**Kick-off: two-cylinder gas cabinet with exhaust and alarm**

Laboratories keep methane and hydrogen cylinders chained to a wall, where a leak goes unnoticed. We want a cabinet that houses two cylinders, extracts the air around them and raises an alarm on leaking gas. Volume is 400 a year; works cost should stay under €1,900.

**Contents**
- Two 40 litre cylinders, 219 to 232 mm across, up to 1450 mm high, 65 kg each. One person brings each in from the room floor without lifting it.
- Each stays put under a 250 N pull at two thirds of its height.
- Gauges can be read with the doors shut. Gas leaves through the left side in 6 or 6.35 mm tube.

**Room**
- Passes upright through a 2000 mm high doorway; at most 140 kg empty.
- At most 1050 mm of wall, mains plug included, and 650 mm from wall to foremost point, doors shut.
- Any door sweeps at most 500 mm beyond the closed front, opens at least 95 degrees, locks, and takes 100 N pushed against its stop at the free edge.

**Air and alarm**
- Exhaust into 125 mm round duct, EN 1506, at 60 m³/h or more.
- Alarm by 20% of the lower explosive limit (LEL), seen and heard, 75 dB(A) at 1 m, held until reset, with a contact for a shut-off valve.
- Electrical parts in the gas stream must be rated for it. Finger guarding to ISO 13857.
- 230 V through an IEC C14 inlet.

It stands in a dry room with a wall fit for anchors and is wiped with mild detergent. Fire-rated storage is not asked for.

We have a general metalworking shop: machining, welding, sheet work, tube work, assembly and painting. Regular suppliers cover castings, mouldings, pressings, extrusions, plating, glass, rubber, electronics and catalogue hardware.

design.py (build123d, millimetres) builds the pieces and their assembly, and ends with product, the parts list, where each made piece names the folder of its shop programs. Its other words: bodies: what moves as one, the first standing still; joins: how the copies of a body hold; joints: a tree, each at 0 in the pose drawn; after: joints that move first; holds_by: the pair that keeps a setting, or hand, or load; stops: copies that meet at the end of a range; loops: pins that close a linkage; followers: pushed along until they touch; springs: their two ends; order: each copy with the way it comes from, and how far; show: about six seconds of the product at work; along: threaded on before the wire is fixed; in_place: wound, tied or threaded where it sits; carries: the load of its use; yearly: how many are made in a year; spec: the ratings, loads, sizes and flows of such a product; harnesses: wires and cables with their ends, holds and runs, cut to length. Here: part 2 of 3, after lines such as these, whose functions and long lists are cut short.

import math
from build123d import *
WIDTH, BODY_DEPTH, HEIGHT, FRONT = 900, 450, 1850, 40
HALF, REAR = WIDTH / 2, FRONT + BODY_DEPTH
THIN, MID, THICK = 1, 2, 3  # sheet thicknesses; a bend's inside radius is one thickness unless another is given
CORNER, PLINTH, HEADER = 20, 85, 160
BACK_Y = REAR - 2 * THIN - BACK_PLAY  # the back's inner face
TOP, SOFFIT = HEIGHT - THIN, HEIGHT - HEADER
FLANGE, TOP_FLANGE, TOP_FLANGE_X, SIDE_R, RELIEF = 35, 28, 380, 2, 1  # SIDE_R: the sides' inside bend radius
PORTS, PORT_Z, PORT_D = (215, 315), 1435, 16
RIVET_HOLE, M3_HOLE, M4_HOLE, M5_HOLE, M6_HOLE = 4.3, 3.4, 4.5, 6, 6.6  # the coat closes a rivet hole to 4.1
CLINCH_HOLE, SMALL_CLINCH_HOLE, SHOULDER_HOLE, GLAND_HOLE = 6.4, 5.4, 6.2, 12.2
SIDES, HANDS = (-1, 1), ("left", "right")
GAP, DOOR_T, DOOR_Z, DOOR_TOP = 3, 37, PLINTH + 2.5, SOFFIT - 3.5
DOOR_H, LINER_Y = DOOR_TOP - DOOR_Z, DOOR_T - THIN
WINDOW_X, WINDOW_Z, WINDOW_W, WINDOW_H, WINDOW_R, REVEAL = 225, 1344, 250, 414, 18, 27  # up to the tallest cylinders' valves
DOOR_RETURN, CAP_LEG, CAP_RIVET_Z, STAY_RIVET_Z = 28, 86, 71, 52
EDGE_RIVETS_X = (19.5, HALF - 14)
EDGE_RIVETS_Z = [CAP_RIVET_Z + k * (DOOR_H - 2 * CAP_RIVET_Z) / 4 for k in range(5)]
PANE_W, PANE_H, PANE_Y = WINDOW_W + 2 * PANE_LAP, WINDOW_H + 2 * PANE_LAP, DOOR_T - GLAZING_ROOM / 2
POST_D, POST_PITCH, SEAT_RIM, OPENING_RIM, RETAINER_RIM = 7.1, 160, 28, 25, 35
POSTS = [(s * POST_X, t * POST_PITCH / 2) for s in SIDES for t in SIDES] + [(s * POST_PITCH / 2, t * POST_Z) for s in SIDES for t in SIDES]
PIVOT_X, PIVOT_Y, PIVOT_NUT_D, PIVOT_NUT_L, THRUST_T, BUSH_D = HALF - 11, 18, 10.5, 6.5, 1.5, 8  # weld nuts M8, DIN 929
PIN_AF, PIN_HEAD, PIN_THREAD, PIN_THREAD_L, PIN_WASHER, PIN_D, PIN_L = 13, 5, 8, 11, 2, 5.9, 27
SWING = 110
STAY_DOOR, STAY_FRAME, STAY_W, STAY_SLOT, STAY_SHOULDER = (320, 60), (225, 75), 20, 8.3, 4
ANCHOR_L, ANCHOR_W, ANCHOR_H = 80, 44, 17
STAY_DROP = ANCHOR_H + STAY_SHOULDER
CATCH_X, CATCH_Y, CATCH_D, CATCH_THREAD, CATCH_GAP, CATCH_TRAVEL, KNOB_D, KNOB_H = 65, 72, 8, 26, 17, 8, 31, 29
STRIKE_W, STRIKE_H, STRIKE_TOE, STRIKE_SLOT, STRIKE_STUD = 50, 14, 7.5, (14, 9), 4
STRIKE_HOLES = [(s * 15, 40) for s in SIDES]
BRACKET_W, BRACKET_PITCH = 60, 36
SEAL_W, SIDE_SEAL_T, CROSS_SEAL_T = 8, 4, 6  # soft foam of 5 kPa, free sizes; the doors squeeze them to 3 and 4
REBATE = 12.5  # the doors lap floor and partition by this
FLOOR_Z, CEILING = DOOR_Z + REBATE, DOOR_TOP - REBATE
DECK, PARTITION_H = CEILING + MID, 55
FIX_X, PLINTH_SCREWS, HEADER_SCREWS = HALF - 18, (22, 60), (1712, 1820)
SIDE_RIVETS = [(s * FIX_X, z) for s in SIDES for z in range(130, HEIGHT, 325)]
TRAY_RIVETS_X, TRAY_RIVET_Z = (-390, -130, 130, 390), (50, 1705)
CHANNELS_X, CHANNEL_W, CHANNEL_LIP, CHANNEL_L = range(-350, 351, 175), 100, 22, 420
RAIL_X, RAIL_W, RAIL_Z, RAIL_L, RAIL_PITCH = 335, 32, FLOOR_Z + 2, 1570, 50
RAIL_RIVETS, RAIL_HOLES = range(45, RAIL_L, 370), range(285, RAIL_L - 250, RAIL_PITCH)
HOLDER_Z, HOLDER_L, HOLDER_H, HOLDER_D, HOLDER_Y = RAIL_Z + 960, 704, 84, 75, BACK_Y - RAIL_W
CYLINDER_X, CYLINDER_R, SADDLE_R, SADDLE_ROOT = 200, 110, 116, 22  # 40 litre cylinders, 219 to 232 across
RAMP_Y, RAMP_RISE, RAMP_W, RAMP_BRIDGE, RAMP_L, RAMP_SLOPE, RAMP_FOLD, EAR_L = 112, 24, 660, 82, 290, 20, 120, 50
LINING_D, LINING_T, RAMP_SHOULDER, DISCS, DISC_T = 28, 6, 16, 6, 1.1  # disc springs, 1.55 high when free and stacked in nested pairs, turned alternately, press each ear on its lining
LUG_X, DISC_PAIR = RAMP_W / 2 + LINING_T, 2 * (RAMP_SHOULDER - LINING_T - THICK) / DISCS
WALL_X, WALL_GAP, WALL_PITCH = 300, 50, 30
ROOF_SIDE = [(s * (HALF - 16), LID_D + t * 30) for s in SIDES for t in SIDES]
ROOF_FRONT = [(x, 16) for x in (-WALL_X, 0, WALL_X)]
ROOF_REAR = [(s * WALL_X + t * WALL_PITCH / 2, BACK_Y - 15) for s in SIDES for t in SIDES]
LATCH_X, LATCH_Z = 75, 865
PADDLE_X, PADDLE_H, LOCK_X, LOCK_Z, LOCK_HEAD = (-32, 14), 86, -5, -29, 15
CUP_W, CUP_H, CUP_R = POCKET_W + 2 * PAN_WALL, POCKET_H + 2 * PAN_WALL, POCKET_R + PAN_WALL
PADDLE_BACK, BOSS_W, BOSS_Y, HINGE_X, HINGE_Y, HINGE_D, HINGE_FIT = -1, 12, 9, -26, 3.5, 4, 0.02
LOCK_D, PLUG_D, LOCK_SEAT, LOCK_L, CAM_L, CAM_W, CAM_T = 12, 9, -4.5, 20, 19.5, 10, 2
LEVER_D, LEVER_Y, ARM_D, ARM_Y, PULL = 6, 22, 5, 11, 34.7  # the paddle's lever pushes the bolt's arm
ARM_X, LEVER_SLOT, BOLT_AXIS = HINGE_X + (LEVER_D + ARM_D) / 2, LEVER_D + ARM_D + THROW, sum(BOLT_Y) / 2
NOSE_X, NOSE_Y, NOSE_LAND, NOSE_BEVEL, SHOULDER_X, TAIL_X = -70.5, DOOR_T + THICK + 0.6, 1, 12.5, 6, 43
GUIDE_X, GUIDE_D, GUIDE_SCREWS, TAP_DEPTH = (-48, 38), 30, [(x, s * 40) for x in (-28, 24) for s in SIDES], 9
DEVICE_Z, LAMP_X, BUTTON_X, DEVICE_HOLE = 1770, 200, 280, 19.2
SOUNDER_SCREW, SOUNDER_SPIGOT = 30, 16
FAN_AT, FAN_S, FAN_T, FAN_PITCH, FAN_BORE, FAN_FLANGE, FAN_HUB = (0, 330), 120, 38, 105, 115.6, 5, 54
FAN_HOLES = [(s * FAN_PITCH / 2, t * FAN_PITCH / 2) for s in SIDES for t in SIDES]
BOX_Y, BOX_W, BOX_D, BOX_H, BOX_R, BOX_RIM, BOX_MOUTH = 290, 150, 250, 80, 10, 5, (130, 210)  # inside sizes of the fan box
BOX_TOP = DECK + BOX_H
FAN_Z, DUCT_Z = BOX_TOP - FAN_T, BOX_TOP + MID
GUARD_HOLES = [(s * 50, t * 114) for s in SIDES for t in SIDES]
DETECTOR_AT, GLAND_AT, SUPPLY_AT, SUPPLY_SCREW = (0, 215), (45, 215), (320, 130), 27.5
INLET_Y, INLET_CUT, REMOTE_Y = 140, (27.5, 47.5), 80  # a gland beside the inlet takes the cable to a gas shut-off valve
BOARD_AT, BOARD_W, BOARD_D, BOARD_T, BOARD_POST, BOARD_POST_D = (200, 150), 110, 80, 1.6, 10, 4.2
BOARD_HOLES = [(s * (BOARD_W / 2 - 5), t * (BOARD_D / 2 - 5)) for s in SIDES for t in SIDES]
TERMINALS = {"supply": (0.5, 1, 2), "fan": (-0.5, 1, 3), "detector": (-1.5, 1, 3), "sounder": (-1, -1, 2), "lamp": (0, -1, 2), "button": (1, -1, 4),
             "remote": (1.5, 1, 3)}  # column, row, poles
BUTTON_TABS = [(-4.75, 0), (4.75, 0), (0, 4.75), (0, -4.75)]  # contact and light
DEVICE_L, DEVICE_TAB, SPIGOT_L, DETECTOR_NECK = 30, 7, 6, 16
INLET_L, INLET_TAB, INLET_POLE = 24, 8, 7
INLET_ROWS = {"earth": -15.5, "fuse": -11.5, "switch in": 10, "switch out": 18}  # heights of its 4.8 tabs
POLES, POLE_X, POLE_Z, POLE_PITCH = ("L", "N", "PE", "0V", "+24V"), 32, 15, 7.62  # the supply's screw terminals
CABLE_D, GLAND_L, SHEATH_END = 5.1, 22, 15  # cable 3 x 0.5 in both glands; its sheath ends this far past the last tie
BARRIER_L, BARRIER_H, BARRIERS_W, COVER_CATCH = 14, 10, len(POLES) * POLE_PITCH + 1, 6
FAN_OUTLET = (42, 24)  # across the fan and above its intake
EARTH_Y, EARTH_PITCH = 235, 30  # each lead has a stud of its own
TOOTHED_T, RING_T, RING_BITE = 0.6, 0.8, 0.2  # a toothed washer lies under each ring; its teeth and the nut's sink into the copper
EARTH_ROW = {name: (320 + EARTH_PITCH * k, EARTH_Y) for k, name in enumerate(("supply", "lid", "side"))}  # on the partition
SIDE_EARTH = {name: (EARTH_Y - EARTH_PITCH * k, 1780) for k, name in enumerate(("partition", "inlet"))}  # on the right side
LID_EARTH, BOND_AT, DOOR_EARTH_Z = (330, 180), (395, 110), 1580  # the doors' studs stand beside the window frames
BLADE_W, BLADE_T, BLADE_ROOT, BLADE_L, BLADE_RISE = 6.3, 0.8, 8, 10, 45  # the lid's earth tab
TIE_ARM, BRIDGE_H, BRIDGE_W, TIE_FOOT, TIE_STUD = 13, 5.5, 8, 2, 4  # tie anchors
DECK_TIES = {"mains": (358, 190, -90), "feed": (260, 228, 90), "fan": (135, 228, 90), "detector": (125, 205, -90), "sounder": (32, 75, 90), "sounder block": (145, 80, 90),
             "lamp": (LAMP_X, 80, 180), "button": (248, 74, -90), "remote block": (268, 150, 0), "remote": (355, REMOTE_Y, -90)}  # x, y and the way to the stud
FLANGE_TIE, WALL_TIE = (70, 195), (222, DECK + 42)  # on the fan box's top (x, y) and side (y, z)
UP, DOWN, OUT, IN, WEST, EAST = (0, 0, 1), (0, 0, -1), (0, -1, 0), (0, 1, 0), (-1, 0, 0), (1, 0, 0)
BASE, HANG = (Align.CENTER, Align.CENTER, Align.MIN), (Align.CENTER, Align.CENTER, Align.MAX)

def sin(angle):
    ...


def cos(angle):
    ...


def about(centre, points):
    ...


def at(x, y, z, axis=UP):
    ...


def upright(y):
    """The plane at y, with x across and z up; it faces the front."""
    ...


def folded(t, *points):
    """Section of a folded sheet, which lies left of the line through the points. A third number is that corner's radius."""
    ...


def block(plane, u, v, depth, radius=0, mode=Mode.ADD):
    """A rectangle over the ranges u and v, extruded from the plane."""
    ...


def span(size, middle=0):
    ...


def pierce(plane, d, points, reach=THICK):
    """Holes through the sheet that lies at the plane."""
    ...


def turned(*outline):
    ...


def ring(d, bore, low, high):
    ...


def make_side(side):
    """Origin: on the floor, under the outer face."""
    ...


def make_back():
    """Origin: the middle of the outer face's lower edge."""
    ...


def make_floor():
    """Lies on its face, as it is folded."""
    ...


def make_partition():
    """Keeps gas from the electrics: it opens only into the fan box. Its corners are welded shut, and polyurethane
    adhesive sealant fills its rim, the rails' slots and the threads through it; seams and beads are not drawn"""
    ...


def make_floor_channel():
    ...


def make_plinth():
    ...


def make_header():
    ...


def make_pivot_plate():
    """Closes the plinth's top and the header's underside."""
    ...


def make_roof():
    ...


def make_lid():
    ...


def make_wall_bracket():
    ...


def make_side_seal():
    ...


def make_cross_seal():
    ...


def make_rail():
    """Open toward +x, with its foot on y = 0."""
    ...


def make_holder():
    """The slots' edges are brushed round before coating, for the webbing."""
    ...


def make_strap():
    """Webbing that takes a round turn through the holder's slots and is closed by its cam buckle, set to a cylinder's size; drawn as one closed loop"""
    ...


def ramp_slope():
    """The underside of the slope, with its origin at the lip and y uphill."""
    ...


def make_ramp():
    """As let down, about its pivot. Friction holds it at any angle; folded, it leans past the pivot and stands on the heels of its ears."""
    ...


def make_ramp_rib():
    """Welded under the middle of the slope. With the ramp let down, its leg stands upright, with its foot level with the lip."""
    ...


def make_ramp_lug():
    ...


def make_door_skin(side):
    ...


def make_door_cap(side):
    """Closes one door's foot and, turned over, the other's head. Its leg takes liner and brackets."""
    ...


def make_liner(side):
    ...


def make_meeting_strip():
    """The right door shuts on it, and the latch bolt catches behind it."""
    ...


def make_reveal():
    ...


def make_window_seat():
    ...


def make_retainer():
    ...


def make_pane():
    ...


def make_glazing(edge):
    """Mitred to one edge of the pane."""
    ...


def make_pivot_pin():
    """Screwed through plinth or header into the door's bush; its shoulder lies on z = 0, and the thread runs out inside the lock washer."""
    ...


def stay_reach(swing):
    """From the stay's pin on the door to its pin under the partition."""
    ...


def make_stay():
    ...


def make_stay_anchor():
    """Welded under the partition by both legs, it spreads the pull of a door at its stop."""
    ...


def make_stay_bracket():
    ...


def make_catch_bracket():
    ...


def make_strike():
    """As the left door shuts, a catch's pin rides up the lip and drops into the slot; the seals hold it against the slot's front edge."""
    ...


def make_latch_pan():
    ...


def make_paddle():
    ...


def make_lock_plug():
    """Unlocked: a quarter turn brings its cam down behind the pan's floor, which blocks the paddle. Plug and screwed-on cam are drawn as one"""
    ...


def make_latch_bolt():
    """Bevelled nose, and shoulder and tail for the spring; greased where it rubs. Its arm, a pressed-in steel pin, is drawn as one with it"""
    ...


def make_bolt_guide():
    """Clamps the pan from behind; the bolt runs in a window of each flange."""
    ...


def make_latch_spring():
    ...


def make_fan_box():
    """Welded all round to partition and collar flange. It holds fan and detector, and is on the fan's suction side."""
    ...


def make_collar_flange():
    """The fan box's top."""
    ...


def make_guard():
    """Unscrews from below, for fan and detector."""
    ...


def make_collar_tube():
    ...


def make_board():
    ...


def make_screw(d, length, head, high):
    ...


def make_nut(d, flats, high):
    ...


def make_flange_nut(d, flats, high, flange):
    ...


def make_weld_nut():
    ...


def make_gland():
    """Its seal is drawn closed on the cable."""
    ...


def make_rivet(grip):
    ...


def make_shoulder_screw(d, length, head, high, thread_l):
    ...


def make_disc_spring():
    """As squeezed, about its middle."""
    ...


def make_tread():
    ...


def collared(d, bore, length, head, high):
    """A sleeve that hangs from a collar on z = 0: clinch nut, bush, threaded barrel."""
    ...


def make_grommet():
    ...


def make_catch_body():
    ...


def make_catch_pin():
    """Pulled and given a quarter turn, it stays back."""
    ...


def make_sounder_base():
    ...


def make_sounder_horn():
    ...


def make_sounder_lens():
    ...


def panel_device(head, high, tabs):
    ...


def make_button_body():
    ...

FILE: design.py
def make_fan_frame():
    """Air leaves upward, past the struts."""
    with BuildPart() as frame:
        for z in (0, FAN_T - FAN_FLANGE):
            block(Plane.XY.offset(z), span(FAN_S), span(FAN_S), FAN_FLANGE, 6)
        Cylinder(FAN_S / 2 - 0.2, FAN_T, align=BASE)
        with Locations(*FAN_HOLES):
            Cylinder(4.5, FAN_T, align=BASE)  # posts for through screws
        block(Plane.XZ.offset(FAN_S / 2), span(10, FAN_OUTLET[0]), span(12, FAN_OUTLET[1]), -FAN_S / 4)  # the cable is potted into this boss
        Hole(FAN_BORE / 2)
        with Locations((0, 0, FAN_T)):
            Cylinder(FAN_HUB / 2, 4.5, align=HANG)
            Box(FAN_BORE + 1, 4.6, 4.5, align=HANG)
            Box(4.6, FAN_BORE + 1, 4.5, align=HANG)
        pierce(Plane.XY, 4.3, FAN_HOLES, FAN_T)
    return frame.part


def make_fan_rotor():
    with BuildPart() as rotor:
        with BuildSketch(Plane.YZ.offset(FAN_HUB / 2 - 9).shift_origin((FAN_HUB / 2 - 9, 0, FAN_T / 2 - 2))):
            Rectangle(38, 1.5, rotation=40)
        blade = extrude(amount=36, mode=Mode.PRIVATE)
        with PolarLocations(0, 5):
            add(blade)
        add(ring(FAN_HUB, 0, 3, FAN_T - 4.9))
    return rotor.part


def make_detector():
    """Hangs under z = 0, with its sinter cap lowest."""
    return turned((0, -50), (12, -50), (12, -38), (16, -38), (16, 0), (10, 0), (10, DETECTOR_NECK), (0, DETECTOR_NECK))


def make_supply():
    with BuildPart() as supply:
        block(Plane.XY, (-39, 25), span(51), 28)
        block(Plane.XY, (25, 39), span(51), POLE_Z)
        with Locations((POLE_X, 0, POLE_Z)):
            with GridLocations(0, POLE_PITCH, 1, len(POLES)):
                Cylinder(2.7, 2.5, align=BASE)  # terminals
            with GridLocations(0, POLE_PITCH, 1, len(POLES) + 1):
                Box(BARRIER_L, 1, BARRIER_H, align=BASE)
        with Locations(*[(POLE_X, s * BARRIERS_W / 2, POLE_Z + BARRIER_H - COVER_CATCH + 0.2) for s in SIDES]):
            Box(BARRIER_L, 1, 2.5, align=HANG, mode=Mode.SUBTRACT)  # grooves for the cover
        with Locations((-7, 0, 28)), GridLocations(8, 8, 6, 4):
            Cylinder(2.5, 2, mode=Mode.SUBTRACT)
        pierce(Plane.XY, 3, [(s * SUPPLY_SCREW, 0) for s in SIDES], 3.5)
    return supply.part


def make_supply_cover():
    """Clips over the barriers once the terminals are wired."""
    y, barb, toe = BARRIERS_W / 2 + 0.1, -COVER_CATCH, -COVER_CATCH - 2
    with BuildPart() as cover:
        with BuildSketch(Plane.YZ):
            Polygon((0, 0), (y, 0), (y, barb), (y - 0.5, barb), (y, toe), (y + 0.8, toe), (y + 0.8, 1), (0, 1), align=None)
            mirror(about=Plane.YZ)
        extrude(amount=BARRIER_L / 2, both=True)
    return cover.part


def make_inlet():
    """IEC 60320 C14, with rocker and a drawer for a 5 x 20 fuse, T 2 A."""
    with BuildPart() as inlet:
        block(Plane.XY, span(31), span(51.5), 3, 2)
        block(Plane.XY, span(INLET_CUT[0] - 0.2), span(INLET_CUT[1] - 0.2), -INLET_L, 2)
        block(Plane.XY.offset(-THIN), span(INLET_CUT[0] + 1), span(10), -3)  # snaps
        block(Plane.XY.offset(3), span(24), span(16, -13.5), -19, 3, Mode.SUBTRACT)
        block(Plane.XY.offset(3), span(20), span(12, 14), 3, 1)
        with Locations((-7, -11.5, -16), (7, -11.5, -16), (0, -15.5, -16)):
            Box(2, 4, 15, align=BASE)  # pins
        with Locations(*[(s * INLET_POLE, z, -INLET_L) for row, z in INLET_ROWS.items() for s in ((0,) if row == "earth" else SIDES)]):
            Box(0.8, 4.8, INLET_TAB, align=HANG)  # tabs
    return inlet.part


def make_toothed_washer():
    """Drawn pressed flat."""
    with BuildPart() as washer:
        add(ring(10, 5.3, 0, TOOTHED_T))
        with PolarLocations(5, 12):
            Box(2.4, 0.4, TOOTHED_T, align=BASE, mode=Mode.SUBTRACT)
    return washer.part


def make_earth_tab():
    """Its blade takes a 6.3 receptacle, DIN 46244."""
    with BuildPart() as tab:
        extrude(Plane.YZ * folded(BLADE_T, (0, 0), (BLADE_ROOT, 0), (BLADE_ROOT + BLADE_L * cos(BLADE_RISE), BLADE_L * sin(BLADE_RISE))), BLADE_W / 2, both=True)
        Cylinder(5, BLADE_T, align=BASE)
        Hole(2.65)
    return tab.part


def make_tie_anchor():
    """The wires lie on its bridge, along y; the tie passes under it."""
    with BuildPart() as anchor:
        block(Plane.XY, (-BRIDGE_W / 2, TIE_ARM + 5), span(10), TIE_FOOT, 2)
        block(Plane.XY, span(BRIDGE_W), span(10), BRIDGE_H, 2)
        block(Plane.YZ.offset(-BRIDGE_W / 2), span(5), (TIE_FOOT, BRIDGE_H - 1.5), BRIDGE_W, mode=Mode.SUBTRACT)
        pierce(Plane.XY, M4_HOLE, [(TIE_ARM, 0)])
    return anchor.part


# ---------------------------------------------------------------- places
def window(side, y):
    return upright(y).shift_origin((side * WINDOW_X, y, WINDOW_Z)).location


def door_end(x, y, end, inset=0):
    """At the doors' foot (end -1) or, turned over, at their head (end 1)."""
    return Location((x, y, DOOR_Z + inset)) if end < 0 else Location((x, y, DOOR_TOP - inset), (0, 180, 0))


def tie_stud(name):
    return tuple((TIES[name][0] * Pos(TIE_ARM, 0)).position)


HOLDER_BOLTS = [(s * RAIL_X, t * RAIL_PITCH / 2) for s in SIDES for t in SIDES]
BACK_RIVETS = [(s * RAIL_X, RAIL_Z + z) for s in SIDES for z in RAIL_RIVETS] + [(x, TRAY_RIVET_Z[1]) for x in TRAY_RIVETS_X]
FLOOR_RIVETS = [(x, TRAY_RIVET_Z[0]) for x in TRAY_RIVETS_X]
CATCH_RIVETS, STAY_RIVETS = span(BRACKET_PITCH, CATCH_X), span(BRACKET_PITCH, STAY_DOOR[0])
CAP_RIVETS = [(x, CAP_RIVET_Z) for x in CATCH_RIVETS] + [(x, STAY_RIVET_Z) for x in STAY_RIVETS]
CATCH_RISE = CATCH_GAP + CATCH_THREAD
LOW_RIVET, HIGH_RIVET, STAY_Z, BOARD_Z = DOOR_Z + CAP_RIVET_Z, DOOR_TOP - CAP_RIVET_Z, CEILING - STAY_DROP, CEILING + BOARD_POST
PIVOTS = [at(s * PIVOT_X, PIVOT_Y, z, axis) for z, axis in ((PLINTH - THICK, UP), (SOFFIT + THICK, DOWN)) for s in SIDES]  # behind the pivot plates
LATCH = Location((LATCH_X, 0, LATCH_Z))
LOCK = LATCH * upright(LOCK_SEAT).shift_origin((LOCK_X, LOCK_SEAT, LOCK_Z)).location
SOUNDER, LAMP, BUTTON = (Plane.XZ.shift_origin((x, 0, DEVICE_Z)).location for x in (0, LAMP_X, BUTTON_X))
CATCHES = [door_end(-CATCH_X, CATCH_Y, end, REBATE + CATCH_RISE) for end in SIDES]
RAMP_PIVOTS = [at(s * LUG_X, RAMP_Y, FLOOR_Z + RAMP_RISE, (-s, 0, 0)) for s in SIDES]
STAY_PIVOTS = [at(s * STAY_DOOR[0], STAY_DOOR[1], STAY_Z) for s in SIDES]
STAY_ANGLE = math.degrees(math.atan2(stay_reach(0).Y, -stay_reach(0).X))
STAY_ANCHORS = [Location((s * STAY_FRAME[0], STAY_FRAME[1], CEILING - ANCHOR_H)) for s in SIDES]
STRIKES = [door_end(-CATCH_X, CATCH_Y, end, REBATE) for end in SIDES]
RAMP = Location((0, RAMP_Y, FLOOR_Z + RAMP_RISE), (-RAMP_FOLD, 0, 0))
GLANDS = [(at(*GLAND_AT, DUCT_Z), MID), (at(HALF, REMOTE_Y, DEVICE_Z, EAST), THIN)]  # place, sheet
EARTH_POINTS = {"lid": (Plane((*LID_EARTH, TOP), OUT, DOWN).location, THIN),  # place, sheet
                **{f"{hand} bond": (at(s * BOND_AT[0], BOND_AT[1], CEILING, DOWN), MID) for hand, s in zip(HANDS, SIDES)},  # these also take the cylinders' earth clips
                **{f"{hand} door": (at(s * BOND_AT[0], DOOR_T, DOOR_EARTH_Z, IN), THIN) for hand, s in zip(HANDS, SIDES)},
                **{f"for {name}": (at(x, y, DECK), MID) for name, (x, y) in EARTH_ROW.items()},
                **{f"side, {name}": (at(HALF - THIN, y, z, WEST), THIN) for name, (y, z) in SIDE_EARTH.items()}}
LANDS = {name: place * Pos(0, 0, TOOTHED_T) for name, (place, _) in EARTH_POINTS.items()}  # where the rings lie
SUPPLY, SUPPLY_HOLES = Location((*SUPPLY_AT, DECK), (0, 0, 90)), about(SUPPLY_AT, [(0, s * SUPPLY_SCREW) for s in SIDES])  # terminals to the rear
TIES = {**{name: (Location((x, y, DECK), (0, 0, turn)), MID) for name, (x, y, turn) in DECK_TIES.items()},  # place, sheet
        "flange": (Location((*FLANGE_TIE, DUCT_Z), (0, 0, -90)), MID), "wall": (Plane((BOX_W / 2 + THIN, *WALL_TIE), IN, EAST).location, THIN)}
NUT_SIDE = Rot(180, 0, 0)

if __name__ == "__main__":
    clinch, m5, m4, m3 = collared(CLINCH_HOLE, 5, 0.9, 8.7, 2), make_screw(5, 8, 9.5, 2.75), make_screw(4, 8, 7.6, 2.2), make_screw(3, 5, 5.6, 2.4)
    m6, m4_long, m3_long, fan_screw = make_screw(6, 16, 10.5, 3.3), make_screw(4, 10, 7.6, 2.2), make_screw(3, 8, 5.6, 2.4), make_screw(4, 45, 8, 3.1)
    (rivet2, rivet3, rivet4, rivet5, rivet7), lock_nut = map(make_rivet, (2, 3, 4, 5, 7)), make_nut(6, 10, 7)
    small_clinch, stay_pin = collared(SMALL_CLINCH_HOLE, 4, 0.9, 7.9, 2), make_shoulder_screw(8, STAY_SHOULDER, 13, 3, 11)
    short_glazing, long_glazing, standoff = make_glazing(PANE_W), make_glazing(PANE_H), ring(POST_D, 4, 0, 10)
    assembly = Compound(children=[
        Location((-HALF, 0, 0)) * make_side(-1),  # Left side-1
        Location((HALF, 0, 0)) * make_side(1),  # Right side-1
        Location((0, BACK_Y + THIN, 0)) * make_back(),  # Back-1
        Location((0, 0, FLOOR_Z), (0, 180, 0)) * make_floor(),  # Floor-1
        *[Location((x, FRONT + BODY_DEPTH / 2, 0)) * make_floor_channel() for x in CHANNELS_X],  # Floor channel
        Location((0, 0, CEILING)) * make_partition(),  # Partition-1
        Location((0, 0, 0)) * make_plinth(),  # Plinth-1
        Location((0, 0, SOFFIT)) * make_header(),  # Header-1
        *[Location((0, 0, z)) * make_pivot_plate() for z in (PLINTH - THICK, SOFFIT)],  # Pivot plate
        Location((0, 0, TOP)) * make_roof(),  # Roof-1
        Location((0, 0, TOP)) * make_lid(),  # Lid-1
        *[Location((s * WALL_X, REAR + WALL_GAP, HEIGHT), (0, 0, 180)) * make_wall_bracket() for s in SIDES],  # Wall bracket
        *[at(-HALF, y, PORT_Z, (-1, 0, 0)) * make_grommet() for y in PORTS],  # Grommet
        *[Location((s * (HALF - FLANGE + SEAL_W / 2), FRONT, DOOR_Z + DOOR_H / 2), (90, 0, 90)) * make_side_seal() for s in SIDES],  # Side seal
        *[Location((0, FRONT + THIN, z), (90, 0, 0)) * make_cross_seal() for z in span(DOOR_H - 1 - SEAL_W, DOOR_Z + DOOR_H / 2)],  # Cross seal
        *[at(x, BACK_Y + THIN, z, IN) * rivet3 for x, z in BACK_RIVETS],  # Rivet
        *[at(x, REAR, z, IN) * rivet3 for x, z in SIDE_RIVETS],  # Rivet
        *[at(x, BACK_Y + THIN, z, IN) * rivet4 for x, z in FLOOR_RIVETS],  # Floor rivet
        *[at(s * FIX_X, FRONT - THIN, z, OUT) * clinch for z in PLINTH_SCREWS + HEADER_SCREWS for s in SIDES],  # Clinch nut
        *[at(s * FIX_X, FRONT + THIN + t, z, IN) * m5 for z, t in zip(PLINTH_SCREWS + HEADER_SCREWS, (THICK, THICK, MID, 0)) for s in SIDES],  # Body screw
        *[at(x, y, TOP - THIN, DOWN) * clinch for x, y in ROOF_SIDE + ROOF_FRONT + ROOF_REAR],  # Clinch nut
        *[at(x, y, HEIGHT + THICK * ((x, y) in ROOF_REAR)) * m5 for x, y in ROOF_SIDE + ROOF_FRONT + ROOF_REAR],  # Body screw

        Location((-RAIL_X, BACK_Y, RAIL_Z + RAIL_L), (0, 180, 0)) * make_rail(),  # Rail-1
        Location((RAIL_X, BACK_Y, RAIL_Z)) * make_rail(),  # Rail-2
        Location((0, HOLDER_Y, HOLDER_Z)) * make_holder(),  # Holder-1
        *[at(x, HOLDER_Y - MID, HOLDER_Z + z, OUT) * m6 for x, z in HOLDER_BOLTS],  # Holder screw
        *[at(x, HOLDER_Y + MID, HOLDER_Z + z, IN) * lock_nut for x, z in HOLDER_BOLTS],  # Lock nut
        *[Location((s * CYLINDER_X, HOLDER_Y, HOLDER_Z)) * make_strap() for s in SIDES],  # Strap
        RAMP * make_ramp(),  # Ramp-1
        RAMP * ramp_slope().location * make_ramp_rib(),  # Ramp rib-1
        *[RAMP * ramp_slope().location * Pos(s * CYLINDER_X, RAMP_L / 2, THICK) * make_tread() for s in SIDES],  # Tread
        *[Location((s * LUG_X, RAMP_Y, FLOOR_Z), (0, 0, -s * 90)) * make_ramp_lug() for s in SIDES],  # Ramp lug
        *[place * ring(LINING_D, 10.2, 0, LINING_T) for place in RAMP_PIVOTS],  # Friction washer
        *[place * Location((0, 0, LINING_T + THICK + (k // 2 + 0.5) * DISC_PAIR + (k % 2 - 0.5) * DISC_T), (180 * (k // 2), 0, 0)) * make_disc_spring()
          for place in RAMP_PIVOTS for k in range(DISCS)],  # Disc spring
        *[place * make_shoulder_screw(10, RAMP_SHOULDER, 16, 7, 13) for place in RAMP_PIVOTS],  # Shoulder screw
        *[place * Pos(0, 0, -THICK) * NUT_SIDE * make_nut(8, 13, 9.2) for place in RAMP_PIVOTS],  # Ramp nut
        *[place * make_stay_anchor() for place in STAY_ANCHORS],  # Stay anchor
        *[place * stay_pin for place in STAY_PIVOTS],  # Stay pin
        *[place * NUT_SIDE * stay_pin for place in STAY_ANCHORS],  # Stay pin
        *[place * Pos(0, 0, -THICK) * NUT_SIDE * lock_nut for place in STAY_PIVOTS],  # Lock nut
        *[place * Pos(0, 0, THICK) * lock_nut for place in STAY_ANCHORS],  # Lock nut
        *[place * make_strike() for place in STRIKES],  # Strike
        *[place * Pos(x, y, -t) * ring(STRIKE_STUD, 0, 0, 12) for place, t in zip(STRIKES, (THICK, MID)) for x, y in STRIKE_HOLES],  # Strike stud
        *[place * Pos(x, y, MID) * make_nut(STRIKE_STUD, 7, 5) for place in STRIKES for x, y in STRIKE_HOLES],  # Strike nut

        Location((0, 0, DOOR_Z)) * make_door_skin(-1),  # Left skin-1
        Location((0, 0, DOOR_Z)) * make_door_skin(1),  # Right skin-1
        *[door_end(0, 0, end) * make_door_cap(-1) for end in SIDES],  # Left cap
        *[door_end(0, 0, end) * make_door_cap(1) for end in SIDES],  # Right cap
        Location((0, LINER_Y, DOOR_Z)) * make_liner(-1),  # Left liner-1
        Location((0, LINER_Y, DOOR_Z)) * make_liner(1),  # Right liner-1
        Location((0, DOOR_T, DOOR_Z)) * make_meeting_strip(),  # Meeting strip-1
        *[window(s, REVEAL) * make_reveal() for s in SIDES],  # Reveal
        *[window(s, REVEAL + THIN) * make_window_seat() for s in SIDES],  # Window seat
        *[window(s, REVEAL) * Pos(u, v) * NUT_SIDE * standoff for s in SIDES for u, v in POSTS],  # Window standoff
        *[window(s, PANE_Y) * make_pane() for s in SIDES],  # Pane
        *[window(s, PANE_Y) * Rot(0, 0, a) * Pos(0, PANE_H / 2) * short_glazing for s in SIDES for a in (0, 180)],  # Short glazing
        *[window(s, PANE_Y) * Rot(0, 0, a) * Pos(0, PANE_W / 2) * long_glazing for s in SIDES for a in (90, 270)],  # Long glazing
        *[window(s, DOOR_T + MID) * make_retainer() for s in SIDES],  # Retainer
        *[window(s, DOOR_T + MID) * Pos(u, v) * NUT_SIDE * m4 for s in SIDES for u, v in POSTS],  # Window screw
        *[at(x, DOOR_T, DOOR_Z + z, IN) * rivet2 for x in (-EDGE_RIVETS_X[1], *EDGE_RIVETS_X) for z in EDGE_RIVETS_Z],  # Short rivet
        *[at(-x, DOOR_T, DOOR_Z + STAY_RIVET_Z, IN) * rivet4 for x in STAY_RIVETS],  # Cap rivet
        *[at(x, DOOR_T, DOOR_Z + z, IN) * rivet4 for x, z in CAP_RIVETS],  # Cap rivet
        *[at(x, DOOR_T, HIGH_RIVET, IN) * rivet4 for x in CATCH_RIVETS],  # Cap rivet
        *[at(-EDGE_RIVETS_X[0], DOOR_T + THICK, DOOR_Z + z, IN) * rivet5 for z in EDGE_RIVETS_Z],  # Long rivet
        *[at(-x, DOOR_T + THICK, z, IN) * rivet7 for x in CATCH_RIVETS for z in (LOW_RIVET, HIGH_RIVET)],  # Bracket rivet
        *[at(s * x, DOOR_T + THICK, DOOR_TOP - STAY_RIVET_Z, IN) * rivet7 for s in SIDES for x in STAY_RIVETS],  # Bracket rivet
        *[place * NUT_SIDE * make_weld_nut() for place in PIVOTS],  # Weld nut
        *[place * Pos(0, 0, -PIVOT_NUT_L - PIN_WASHER) * make_pivot_pin() for place in PIVOTS],  # Pivot pin
        *[place * Pos(0, 0, -PIVOT_NUT_L - PIN_WASHER) * ring(12.7, 8.1, 0, PIN_WASHER) for place in PIVOTS],  # Lock washer
        *[place * Pos(0, 0, THICK) * ring(20, 6.4, 0, THRUST_T) for place in PIVOTS[:2]],  # Thrust washer
        *[door_end(s * PIVOT_X, PIVOT_Y, end) * NUT_SIDE * collared(BUSH_D, 6, 3, 12, 1) for s in SIDES for end in SIDES],  # Bush
        *[door_end(s * STAY_DOOR[0], DOOR_T, 1, REBATE + STAY_DROP) * make_stay_bracket() for s in SIDES],  # Stay bracket
        *[Location((s * STAY_DOOR[0], STAY_DOOR[1], STAY_Z), (0, 0, 90 + s * (90 - STAY_ANGLE))) * make_stay() for s in SIDES],  # Stay
        *[door_end(-CATCH_X, DOOR_T, end, REBATE + CATCH_RISE - THICK) * make_catch_bracket() for end in SIDES],  # Catch bracket
        *[place * make_catch_body() for place in CATCHES],  # Catch body
        *[place * make_catch_pin() for place in CATCHES],  # Catch pin
        *[place * Pos(0, 0, -THICK) * NUT_SIDE * make_nut(16, 24, 8) for place in CATCHES],  # Catch nut

        LATCH * make_latch_pan(),  # Latch pan-1
        LATCH * make_paddle(),  # Paddle-1
        LATCH * at(HINGE_X, HINGE_Y, 0) * ring(HINGE_D, 0, *span(CUP_H)),  # Paddle pin-1
        LOCK * make_lock_plug(),  # Lock plug-1
        LATCH * make_bolt_guide(),  # Bolt guide-1
        LATCH * make_latch_bolt(),  # Latch bolt-1
        LATCH * at(SHOULDER_X, BOLT_AXIS, 0, (1, 0, 0)) * make_latch_spring(),  # Latch spring-1
        *[LATCH * at(x, DOOR_T + MID, z, IN) * m4_long for x, z in GUIDE_SCREWS],  # Latch screw

        SOUNDER * make_sounder_base(),  # Sounder base-1
        SOUNDER * make_sounder_horn(),  # Sounder horn-1
        SOUNDER * make_sounder_lens(),  # Beacon lens-1
        *[at(s * SOUNDER_SCREW, THIN, DEVICE_Z, IN) * make_screw(4, 6, 7.6, 2.2) for s in SIDES],  # Sounder screw
        LAMP * panel_device(22, 10, BUTTON_TABS[:2]),  # Alarm lamp-1
        BUTTON * make_button_body(),  # Button body-1
        BUTTON * ring(17, 0, 5, 9.5),  # Button cap-1
        *[place * Pos(0, 0, -THIN) * NUT_SIDE * make_nut(19, 22, 3) for place in (LAMP, BUTTON)],  # Panel nut
        at(0, BOX_Y, DECK) * make_fan_box(),  # Fan box-1
        at(0, 0, BOX_TOP) * make_collar_flange(),  # Collar flange-1
        at(*FAN_AT, DUCT_Z) * make_collar_tube(),  # Collar tube-1
        at(*FAN_AT, FAN_Z) * make_fan_frame(),  # Fan frame-1
        at(*FAN_AT, FAN_Z) * make_fan_rotor(),  # Fan rotor-1
        *[at(x, y, FAN_Z, DOWN) * fan_screw for x, y in about(FAN_AT, FAN_HOLES)],  # Fan screw
        *[at(x, y, DUCT_Z) * small_clinch for x, y in about(FAN_AT, FAN_HOLES)],  # Small clinch nut
        at(0, BOX_Y, CEILING - MID) * make_guard(),  # Guard-1
        *[at(x, BOX_Y + y, CEILING - MID, DOWN) * m4 for x, y in GUARD_HOLES],  # Guard screw
        *[at(x, BOX_Y + y, DECK) * small_clinch for x, y in GUARD_HOLES],  # Small clinch nut
        at(*DETECTOR_AT, BOX_TOP) * make_detector(),  # Gas detector-1
        at(*DETECTOR_AT, DUCT_Z) * make_nut(20, 26, 5),  # Detector nut-1
        *[place * make_gland() for place, _ in GLANDS],  # Gland
        *[place * Pos(0, 0, -t) * NUT_SIDE * make_nut(12, 15, 2.8) for place, t in GLANDS],  # Gland nut
        SUPPLY * make_supply(),  # Power supply-1
        SUPPLY * Pos(POLE_X, 0, POLE_Z + BARRIER_H) * make_supply_cover(),  # Supply cover-1
        *[at(x, y, CEILING, DOWN) * m3 for x, y in SUPPLY_HOLES],  # Supply screw
        Plane((HALF, INLET_Y, DEVICE_Z), IN, EAST).location * make_inlet(),  # Mains inlet-1
        *[place * Pos(0, 0, -t) * ring(5, 0, 0, 12) for place, t in EARTH_POINTS.values()],  # Earth stud
        *[place * make_toothed_washer() for place, _ in EARTH_POINTS.values()],  # Earth washer
        *[place * Pos(0, 0, BLADE_T if name == "lid" else RING_T - RING_BITE) * make_flange_nut(5, 8, 5, 11.8) for name, place in LANDS.items()],  # Earth nut
        LANDS["lid"] * make_earth_tab(),  # Earth tab-1
        *[place * Pos(TIE_ARM, 0, -t) * ring(TIE_STUD, 0, 0, 12) for place, t in TIES.values()],  # Tie stud
        *[place * make_tie_anchor() for place, _ in TIES.values()],  # Tie anchor
        *[place * Pos(TIE_ARM, 0, TIE_FOOT) * make_nut(TIE_STUD, 7, 5) for place, _ in TIES.values()],  # Tie nut
        *[at(x, y, CEILING) * ring(BOARD_POST_D, 3, 0, BOARD_POST) for x, y in about(BOARD_AT, BOARD_HOLES)],  # Board standoff

        at(*BOARD_AT, BOARD_Z) * make_board(),  # Alarm board-1
        *[at(x, y, BOARD_Z + BOARD_T) * m3_long for x, y in about(BOARD_AT, BOARD_HOLES)],  # Board screw
    ])


# ---------------------------------------------------------------- product
YELLOW, GREY, STEEL = "#e8cc28 paint", "#d2d2d2 paint", "steel DC01"


def made(name, material=STEEL, finish=YELLOW, **more):
    return {name: {"folder": name.lower().replace(" ", "_"), "material": material, "finish": finish, **more}}


def unit(name, material, finish, grams, *threads, **more):
    return {"bought": name, "material": material, "finish": finish, "grams": grams, "threads": list(threads), **more}


def thread(male, d, pitch, start, end, x=0):
    return {"male": male, "d": d, "pitch": pitch, "from": [x, 0, start], "to": [x, 0, end]}


def nos(name, first, last=None):
    return [f"{name}-{k}" for k in range(first, (last or first) + 1)]


def put(copies, way=None, travel=None):
    return {"put": copies if isinstance(copies, list) else [copies], **({"from": way, "travel": travel} if way else {})}


def group(name, *steps):
    return {"group": name, "steps": list(steps)}


def wire_end(on, by, point, out, **more):
    return {"on": on, "by": by, "at": tuple(point), "out": tuple(out), **more}


def pinned(on, by, pins, out, **more):
    """An end of several single terminals."""
    return wire_end(on, by, sum(map(Vector, pins.values()), Vector()) / len(pins), out, pins=pins, **more)


def on_board(name):
    return {"board": "Alarm board-1", "ref": f"J{list(TERMINALS).index(name) + 1}"}


def on_supply(*poles):
    return pinned("Power supply-1", "fork M3", {p: (SUPPLY_AT[0] + (2 - POLES.index(p)) * POLE_PITCH, SUPPLY_AT[1] + POLE_X, DECK + POLE_Z) for p in poles}, IN, row=UP)


def on_inlet(row, **poles):
    return pinned("Mains inlet-1", "spade 4.8", {p: (HALF - INLET_L - INLET_TAB, INLET_Y + s * INLET_POLE, DEVICE_Z + INLET_ROWS[row]) for p, s in poles.items()}, WEST)


def on_header(copy, x, count):
    return pinned(copy, "spade 2.8", {str(n): (x + u, DEVICE_L + DEVICE_TAB, DEVICE_Z + v) for n, (u, v) in enumerate(BUTTON_TABS[:count], 1)}, IN)


def earthing(kind, *points):
    return [f"Earth {kind}-{list(EARTH_POINTS).index(point) + 1}" for point in points]


def on_stud(point, out):
    face = Plane(LANDS[point])
    return wire_end(*earthing("stud", point), "ring M5", face.origin, out, row=tuple(face.z_dir))


def tying(kind, *names):
    return [f"Tie {kind}-{list(TIES).index(name) + 1}" for name in names]


def ties(d, *names):
    """Ties round a bundle of this diameter and the anchors' bridges."""
    bridges = {name: Plane(TIES[name][0] * Pos(0, 0, BRIDGE_H + d / 2)) for name in names}
    return {name: {"tie": tying("anchor", name)[0], "at": tuple(bridge.origin), "along": tuple(bridge.y_dir)} for name, bridge in bridges.items()}


def gland(n):
    seal = Plane(GLANDS[n - 1][0] * Pos(0, 0, GLAND_L / 2))
    return {"gland": {"by": f"Gland-{n}", "at": tuple(seal.origin), "along": tuple(seal.z_dir)}}


def lead(name, after, a, b, via, wires, holds=None, **more):
    """Single wires from end a to end b: net, pin, pin, size and colour, amps."""
    return {"name": name, "after": after, "ends": {"a": a, "b": b}, "holds": holds or {}, "runs": [{"via": ["a", *via, "b"], **more}],
            "wires": [[net, f"a.{p}", f"b.{q}", *rest] for net, p, q, *rest in wires]}


def earth_lead(name, after, a, b, via, size="1.5 mm2"):
    return lead(name, after, a, b, via, [("PE", *[next(iter(e.get("pins", "1"))) for e in (a, b)], f"{size} green-yellow")])


def cable(name, after, a, via, onward, tails, b, cores, holds):
    """A sheathed cable from end a. Its sheath ends just onward of the last tie, and its cores go on to the poles of b: net, colour, amps."""
    strip = {"by": "strip", "at": tuple(Vector(holds[via[-1]]["at"]) + Vector(onward) * SHEATH_END), "along": onward}
    return {"name": name, "after": after, "ends": {"a": a, "strip": strip, "b": b}, "holds": holds, "runs": [["a", *via, SHEATH_END, "strip"], ["strip", *tails, "b"]],
            "cables": [{"kind": "3x0.5 cable", "d": CABLE_D, "from": "a", "to": "strip", "cores": [[net, str(n), str(n), *rest] for n, (net, *rest) in enumerate(cores, 1)]}],
            "wires": [[net, f"strip.{n}", f"b.{n}", f"0.5 mm2 {colour}", amps] for n, (net, colour, amps) in enumerate(cores, 1)]}


def door_weldment(hand, n):
    foot, head = (f"{hand} cap-1", "Right cap-2") if hand == "Left" else (f"{hand} cap-1", "Left cap-2")
    return f"{hand} skin-1", foot, head, f"Reveal-{n}", f"Window seat-{n}"


def door_steps(hand, n):
    """From the bare skin to the glazed door with its stay."""
    skin, foot, head, reveal, seat = door_weldment(hand, n)
    return [group(f"seat {n}", put(seat), put(nos("Window standoff", 8 * n - 7, 8 * n), OUT, 20)),
            group(f"pane {n}", put(f"Pane-{n}"), put(f"Short glazing-{2 * n - 1}", UP, 30), put(f"Short glazing-{2 * n}", DOWN, 30),
                  put(f"Long glazing-{2 * n - 1}", WEST, 30), put(f"Long glazing-{2 * n}", EAST, 30)),
            group(f"liner {n}", put(f"{hand} liner-1"), put(earthing("stud", f"{hand.lower()} door"), OUT, 20)),
            put(skin), put(foot, DOWN, 100), put(head, UP, 100), put(reveal, IN, 60), put(f"@seat {n}", IN, 60),
            put(f"Bush-{2 * n - 1}", DOWN, 20), put(f"Bush-{2 * n}", UP, 20), put(f"@liner {n}", IN, 30),
            put(DOOR_RIVETS[hand], IN, 30), put(f"@pane {n}", IN, 40), put(f"Retainer-{n}", IN, 30), put(nos("Window screw", 8 * n - 7, 8 * n), IN, 30),
            put(f"Stay bracket-{n}", IN, 30), put(nos("Bracket rivet", 3 + 2 * n, 4 + 2 * n), IN, 60),
            put(f"Stay-{n}", UP, 50), put(f"Stay pin-{n}", UP, 50), {"put": [f"Lock nut-{4 + n}"], "path": [[0, 0, -12], [0, 60, 0]]}]


def hanging(n):
    """The lower pin goes in through the plinth's open underside, with the cabinet lying on its back."""
    return [put(f"{name}-{k}", way, 200) for k, way in ((n, DOWN), (n + 2, UP)) for name in ("Lock washer", "Pivot pin")]


def anchoring(n, side, **more):
    """A nut is held inside the anchor, and the pin is run into it through the stay's slot."""
    out = [[CYLINDER_X - side * STAY_FRAME[0], 0, 0], [0, -150, 0]]
    return [{"put": [f"Lock nut-{6 + n}"], "path": [[side * 60, 0, 0], [0, 40, 0], [0, 0, -100], [-side * 60, -40, 0], *out], **more},
            {"put": [f"Stay pin-{2 + n}"], "path": [[0, 0, -100], *out], **more}]


def bonding(kind, side, bond, door):
    """Washers and nuts of the doors' earth leads go in with the right door open."""
    out, aside = [[CYLINDER_X - side * BOND_AT[0], 0, 0], [0, -200, 0]], {c: [0, -500, 0] for c in copies_in(RIGHT_DOOR)}
    return [{"put": earthing(kind, point), "path": [off, *out], "aside": aside} for point, off in ((bond, [0, 0, -30]), (door, [0, 30, 0]))]


def ramp_pivot(n, side):
    return [group(f"ramp pivot {n}", put(f"Shoulder screw-{n}"), *[put(c, (side, 0, 0), 30) for c in nos("Disc spring", DISCS * (n - 1) + 1, DISCS * n)[::-1]]),
            put(f"Friction washer-{n}", UP, 500), {"put": [f"@ramp pivot {n}"], "path": [[-side * 35, 0, 0], [0, 150, 0], [0, 0, 500]]}, put(f"Ramp nut-{n}", (side, 0, 0), 150)]


def copies_in(steps):
    return [copy for step in steps for copy in (copies_in(step["steps"]) if "group" in step else step["put"]) if copy[0] != "@"]


DOOR_RIVETS = {"Left": nos("Short rivet", 1, 5) + nos("Cap rivet", 1, 2), "Right": nos("Short rivet", 6, 15) + nos("Cap rivet", 3, 8)}
LEFT_DOOR = door_steps("Left", 1) + [put("Meeting strip-1", IN, 30), put(nos("Catch bracket", 1, 2), IN, 60), put(nos("Long rivet", 1, 5) + nos("Bracket rivet", 1, 4), IN, 60)]
RIGHT_DOOR = door_steps("Right", 2) + [
    put(["Latch pan-1", "Paddle-1", "Paddle pin-1", "Lock plug-1"], OUT, 80), put(["Bolt guide-1", "Latch bolt-1", "Latch spring-1"], IN, 50), put(nos("Latch screw", 1, 4), IN, 60)]
MOVING = {"left stay": ["Stay-1"], "right stay": ["Stay-2"], "paddle": ["Paddle-1"], "lock": ["Lock plug-1"], "bolt": ["Latch bolt-1"],
          "foot catch": ["Catch pin-1"], "head catch": ["Catch pin-2"], "ramp": ["Ramp-1", "Ramp rib-1", "Tread-1", "Tread-2"], "button": ["Button cap-1"], "fan": ["Fan rotor-1"]}
ON_DOOR = {side: [c for c in copies_in(steps) if c not in sum(MOVING.values(), [])] for side, steps in (("left", LEFT_DOOR), ("right", RIGHT_DOOR))}
SOUNDER_UNIT = "sounder-beacon 24 V DC 1 W, 90 dB, red LED flash, two M4 brass inserts, two leads 0.34 mm2 x 500"
FAN_UNIT = "axial fan 120 x 120 x 38, 24 V 7 W, 185 m3/h, brushless, ATEX II 3G IIC T4, potted motor, antistatic ribbed frame, with locked-rotor lead, cable 3 x 0.5 x 500"
BUTTON_UNIT = "panel push button 19 mm, momentary, 5 A, lit green 24 V"
LATCH_UNIT = "flush paddle slam latch 90 x 110, die-cast zinc, grey, key locking, with sprung bolt of 10 throw, for doors 37 thick"
CATCH_UNIT = "index plunger M16x1.5, pin 8, travel 8, with rest position"
UNLATCHED = {"paddle": PULL}
RELEASED = {**UNLATCHED, "right door": SWING, "foot catch": CATCH_TRAVEL, "head catch": CATCH_TRAVEL}
ROW, ON_SIDE = [f"for {name}" for name in EARTH_ROW], [f"side, {name}" for name in SIDE_EARTH]
BONDS, DOOR_BONDS = [f"{hand} bond" for hand in HANDS], [f"{hand} door" for hand in HANDS]

# Partition and right side are wired on the bench, the rest of the bay once the header is on, and the doors when they hang. Numbers in a route are free lengths.
DECKED, INLET, BAY, HUNG = "Board screw-4", "Gland nut-2", "Body screw-8", earthing("washer", "right door")[0]
MAINS_POLES = (("L", 1, "brown"), ("N", -1, "blue"))
BLADE = Plane(LANDS["lid"] * Location((0, BLADE_ROOT, 0), (BLADE_RISE, 0, 0)) * Pos(0, BLADE_L, BLADE_T / 2))
HARNESSES = [
    *[lead(f"Inlet link {pole}", INLET, on_inlet("fuse", **{pole: s}), on_inlet("switch in", **{pole: s}), [45], [(pole, pole, pole, f"0.75 mm2 {colour}", 0.2)])
      for pole, s, colour in MAINS_POLES],
    lead("Mains", BAY, on_inlet("switch out", L=1, N=-1), on_supply("L", "N"), [150, (378, 155, 1775), (378, 184, 1720), "mains", 40],
         [(pole, pole, pole, f"0.75 mm2 {colour}", 0.2) for pole, _, colour in MAINS_POLES], ties(5.3, "mains"), cover="sleeve"),
    earth_lead("Inlet earth", INLET, on_inlet("earth", PE=0), on_stud("side, inlet", OUT), [125, (392, 150, 1740), (415, 175, 1750)]),
    earth_lead("Supply earth", DECKED, on_supply("PE"), on_stud("for supply", OUT), [60]),
    earth_lead("Partition earth", BAY, on_stud("side, partition", DOWN), on_stud("for side", EAST), [115, (428, EARTH_Y, 1732)]),  # it stands off the edge of the partition's flange
    earth_lead("Lid earth", BAY, on_stud("for lid", IN), wire_end("Earth tab-1", "spade 6.3", BLADE.origin, BLADE.y_dir, row=tuple(BLADE.x_dir)),
               [300, (325, 280, 1695), (260, 235, 1750)]),  # the lid lifts 120 to be unplugged
    *[earth_lead(f"{hand.title()} door earth", HUNG, on_stud(f"{hand} bond", OUT), on_stud(f"{hand} door", DOWN), [250, (s * BOND_AT[0], 90, 1590), (s * BOND_AT[0], 65, 1520)], "4 mm2 flex")
      for hand, s in zip(HANDS, SIDES)],
    lead("Feed", DECKED, on_supply("+24V", "0V"), on_board("supply"), [85, "feed", 70],
         [("IN", "+24V", 1, "0.75 mm2 red", 0.6), ("GND", "0V", 2, "0.75 mm2 black", 0.6)], ties(4.7, "feed"), cover="twisted"),
    cable("Fan", DECKED, wire_end("Fan frame-1", "lead", (FAN_AT[0] + FAN_OUTLET[0], FAN_AT[1] - FAN_S / 2, FAN_Z + FAN_OUTLET[1]), OUT),
          [75, "gland", 145, (68, 218, 1803), (90, 221, 1765), "wall", 70, "fan"], EAST, [65], on_board("fan"),
          [("FAN", "red", 0.3), ("GND", "black", 0.3), ("STALL", "white", 0.001)], gland(1) | ties(CABLE_D, "wall", "fan")),
    lead("Detector", DECKED, wire_end("Gas detector-1", "lead", (*DETECTOR_AT, BOX_TOP + DETECTOR_NECK), UP), on_board("detector"), [95, (20, 200, 1790), "flange", 115, (98, 198, 1740), "detector", 55],
         [("+24V", 1, 1, "0.5 mm2 red", 0.07), ("GND", 2, 2, "0.5 mm2 black", 0.06), ("LOOP", 3, 3, "0.5 mm2 white", 0.02)], ties(4.2, "flange", "detector"), cover="grey sleeve"),
    lead("Sounder", BAY, wire_end("Sounder base-1", "lead", (0, SPIGOT_L, DEVICE_Z), IN), on_board("sounder"), [150, (3, 65, 1745), "sounder", 115, "sounder block", 50],
         [("HORN", 1, 1, "0.34 mm2 red", 0.04), ("HORN_RETURN", 2, 2, "0.34 mm2 black", 0.04)], ties(3.7, "sounder", "sounder block"), cover="grey sleeve"),
    lead("Lamp", BAY, on_header("Alarm lamp-1", LAMP_X, 2), on_board("lamp"), [115, "lamp", 30],
         [("RED", 1, 1, "0.5 mm2 red", 0.02), ("GND", 2, 2, "0.5 mm2 black", 0.02)], ties(3.4, "lamp"), cover="twisted"),
    lead("Button", BAY, on_header("Button body-1", BUTTON_X, 4), on_board("button"), [125, "button", 50],
         [("+5V", 1, 1, "0.5 mm2 orange", 0.02), ("PRESS", 2, 2, "0.5 mm2 white", 0.02), ("GREEN", 3, 3, "0.5 mm2 violet", 0.01), ("GND", 4, 4, "0.5 mm2 black", 0.01)],
         ties(4.7, "button"), cover="grey sleeve"),
    # The installer's cable to a gas shut-off valve or remote alarm, 30 V and 1 A at most, drawn from just outside its gland
    cable("Remote", BAY, {"by": "open", "at": (HALF + GLAND_L + 4, REMOTE_Y, DEVICE_Z), "out": WEST}, [GLAND_L / 2 + 4, "gland", 150, "remote", 145, "remote block"], IN, [80], on_board("remote"),
          [("COMMON", "black", 1), ("HEALTHY", "white", 1), ("ALARM", "red", 1)], gland(2) | ties(CABLE_D, "remote", "remote block")),
]

product = {
    "name": "Gas cylinder cabinet with alarm",
    "yearly": 400,
    "pieces": {
        **{k: v for name in ("Left side", "Right side", "Back", "Floor", "Floor channel", "Partition", "Plinth", "Header", "Pivot plate", "Roof", "Lid", "Wall bracket",
                             "Rail", "Holder", "Ramp lug", "Left skin", "Right skin", "Left cap", "Right cap", "Left liner", "Right liner", "Reveal",
                             "Meeting strip", "Window seat", "Retainer", "Stay bracket", "Stay anchor", "Catch bracket", "Fan box", "Guard", "Collar flange", "Collar tube")
           for k, v in made(name).items()},
        **made("Ramp", "structural steel S355"), **made("Ramp rib", "structural steel S355"), **made("Stay", finish="zinc steel"), **made("Strike", finish="zinc steel"),
        **made("Pivot pin", "steel C45", "zinc steel", threads=[thread(True, PIN_THREAD, 1.25, PIN_WASHER, PIN_THREAD_L - 1)]),
        **made("Side seal", "foam", "black rubber"), **made("Cross seal", "foam", "black rubber"),
        **made("Short glazing", "foam", "black rubber"), **made("Long glazing", "foam", "black rubber"),
        **made("Alarm board", "FR4", "green plastic"),
        "Pane": unit("toughened glass 274 x 438 x 5, edges ground", "glass", "clear", 1500),
        "Strap": unit("polyester webbing strap 25 x 1500 with cam buckle, 250 daN", "fabric", "black fabric", 90),
        "Grommet": unit("rubber grommet for a 16 mm hole, 16 x 12, 1 mm panel", "rubber", "black rubber", 1.4),
        "Short rivet": unit("steel blind rivet 4 x 6, dome, zinc steel, grip 1 to 2.5", "mild steel", "zinc steel", 1.1, set=True),
        **{name: unit("steel blind rivet 4 x 8, dome, zinc steel, grip 2.5 to 4.5", "mild steel", "zinc steel", 1.3, set=True) for name in ("Rivet", "Floor rivet", "Cap rivet")},
        "Long rivet": unit("steel blind rivet 4 x 10, dome, zinc steel, grip 4.5 to 6.5", "mild steel", "zinc steel", 1.5, set=True),
        "Bracket rivet": unit("steel blind rivet 4 x 12, dome, zinc steel, grip 6.5 to 8.5", "mild steel", "zinc steel", 1.7, set=True),
        "Weld nut": unit("hexagon weld nut M8, DIN 929, plain steel", "mild steel", YELLOW, 6, thread(False, PIN_THREAD, 1.25, -0.9, PIVOT_NUT_L)),
        "Thrust washer": unit("large or penny washer M6, 20 x 1.5, zinc steel", "mild steel", "zinc steel", 3.3),
        "Bush": unit("flanged plain bush 6 x 8 x 4, flange 12, plastic", "filled pa6 with solid lubricant", "dark grey plastic", 0.2),
        "Lock washer": unit("spring lock washer M8, DIN 7980, square section, 8.1 x 12.7 x 2", "zinc steel", "zinc steel", 1),
        "Shoulder screw": unit("shoulder screw 10 x 16, M8, ISO 7379, 12.9", "alloy steel 12.9", "blackened steel", 24.1, thread(True, 8, 1.25, -2.8, -13)),
        "Disc spring": unit("disc spring 20 x 10.2 x 1.1, series A, free height 1.55, 1430 N as fitted", "spring steel 51CrV4", "blackened steel", 2),
        "Friction washer": unit("friction washer 10.2 x 28 x 6, moulded clutch lining, friction 0.4", "phenolic laminate", "brown plastic", 6),
        "Tread": unit("self-adhesive anti-slip tread 200 x 250, grit 60", "PVC", "black rubber", 35),
        "Stay pin": unit("low-head shoulder screw 8 x 4, M6, 12.9", "alloy steel 12.9", "blackened steel", 7, thread(True, 6, 1, -1.5, -11)),
        "Earth nut": unit("serrated flange nut M5, class 8, zinc plated, DIN 6923", "steel, class 8", "zinc steel", 2.1, thread(False, 5, 0.8, 0, 5)),
        "Earth washer": unit("serrated lock washer M5, external teeth, 5.3 x 10 x 0.6, zinc plated, DIN 6798 A", "spring steel", "zinc steel", 0.3),
        "Latch pan": unit(LATCH_UNIT, "zinc die-cast", GREY, 320, *[{"male": False, "d": 4, "pitch": 0.7, "from": [x, LINER_Y, z], "to": [x, LINER_Y - TAP_DEPTH, z]} for x, z in GUIDE_SCREWS]),
        "Paddle": unit(LATCH_UNIT, "zinc die-cast", GREY, 175), "Lock plug": unit(LATCH_UNIT, "zinc die-cast", GREY, 13),
        "Latch bolt": unit(LATCH_UNIT, "zinc die-cast", "zinc steel", 95), "Bolt guide": unit(LATCH_UNIT, "zinc steel", "zinc steel", 190),
        "Paddle pin": unit(LATCH_UNIT, "stainless steel", "stainless steel", 9), "Latch spring": unit(LATCH_UNIT, "stainless spring steel", "stainless steel", 3.3),
        "Catch body": unit(CATCH_UNIT, "zinc steel", "zinc steel", 35, thread(True, 16, 1.5, -1, -CATCH_THREAD)),
        "Catch pin": unit(CATCH_UNIT, "steel pin, blackened, with a pa6 knob", "black", 35),
        "Sounder base": unit(SOUNDER_UNIT, "ABS V0", "black plastic", 40, *[thread(False, 4, 0.7, 0, 6.5, s * SOUNDER_SCREW) for s in SIDES]),
        "Sounder horn": unit(SOUNDER_UNIT, "ABS V0", "#d4281e plastic", 70),
        "Beacon lens": unit(SOUNDER_UNIT, "PC", "#d01818 clear", 20),
        "Alarm lamp": unit("signal lamp 19 mm, LED, 24 V DC 0.5 W, red", "PC", "#e22927 plastic", 10, thread(True, 19, 1, 0, -16)),
        "Button body": unit(BUTTON_UNIT, "PA6", "white plastic", 14, thread(True, 19, 1, 0, -16)),
        "Button cap": unit(BUTTON_UNIT, "PC", "#4a9a48 plastic", 1),
        "Panel nut": unit("panel nut M19 x 1", "nickel brass", "nickel", 4, thread(False, 19, 1, 0, 3)),
        "Fan frame": unit(FAN_UNIT, "pbt, glass-filled", "black plastic", 180), "Fan rotor": unit(FAN_UNIT, "pbt, glass-filled", "dark grey plastic", 124),
        "Gas detector": unit("flameproof catalytic gas sensor head, Ex d IIC, 24 V 1.5 W, 4-20 mA for 0-100% LEL, M20 x 1.5 with face seal, three potted leads 0.5 mm2 x 500", "stainless steel 316", "stainless steel", 180, thread(True, 20, 1.5, 0, 16)),
        "Detector nut": unit("gland lock nut M20 x 1.5", "nickel brass", "nickel", 9, thread(False, 20, 1.5, 0, 5)),
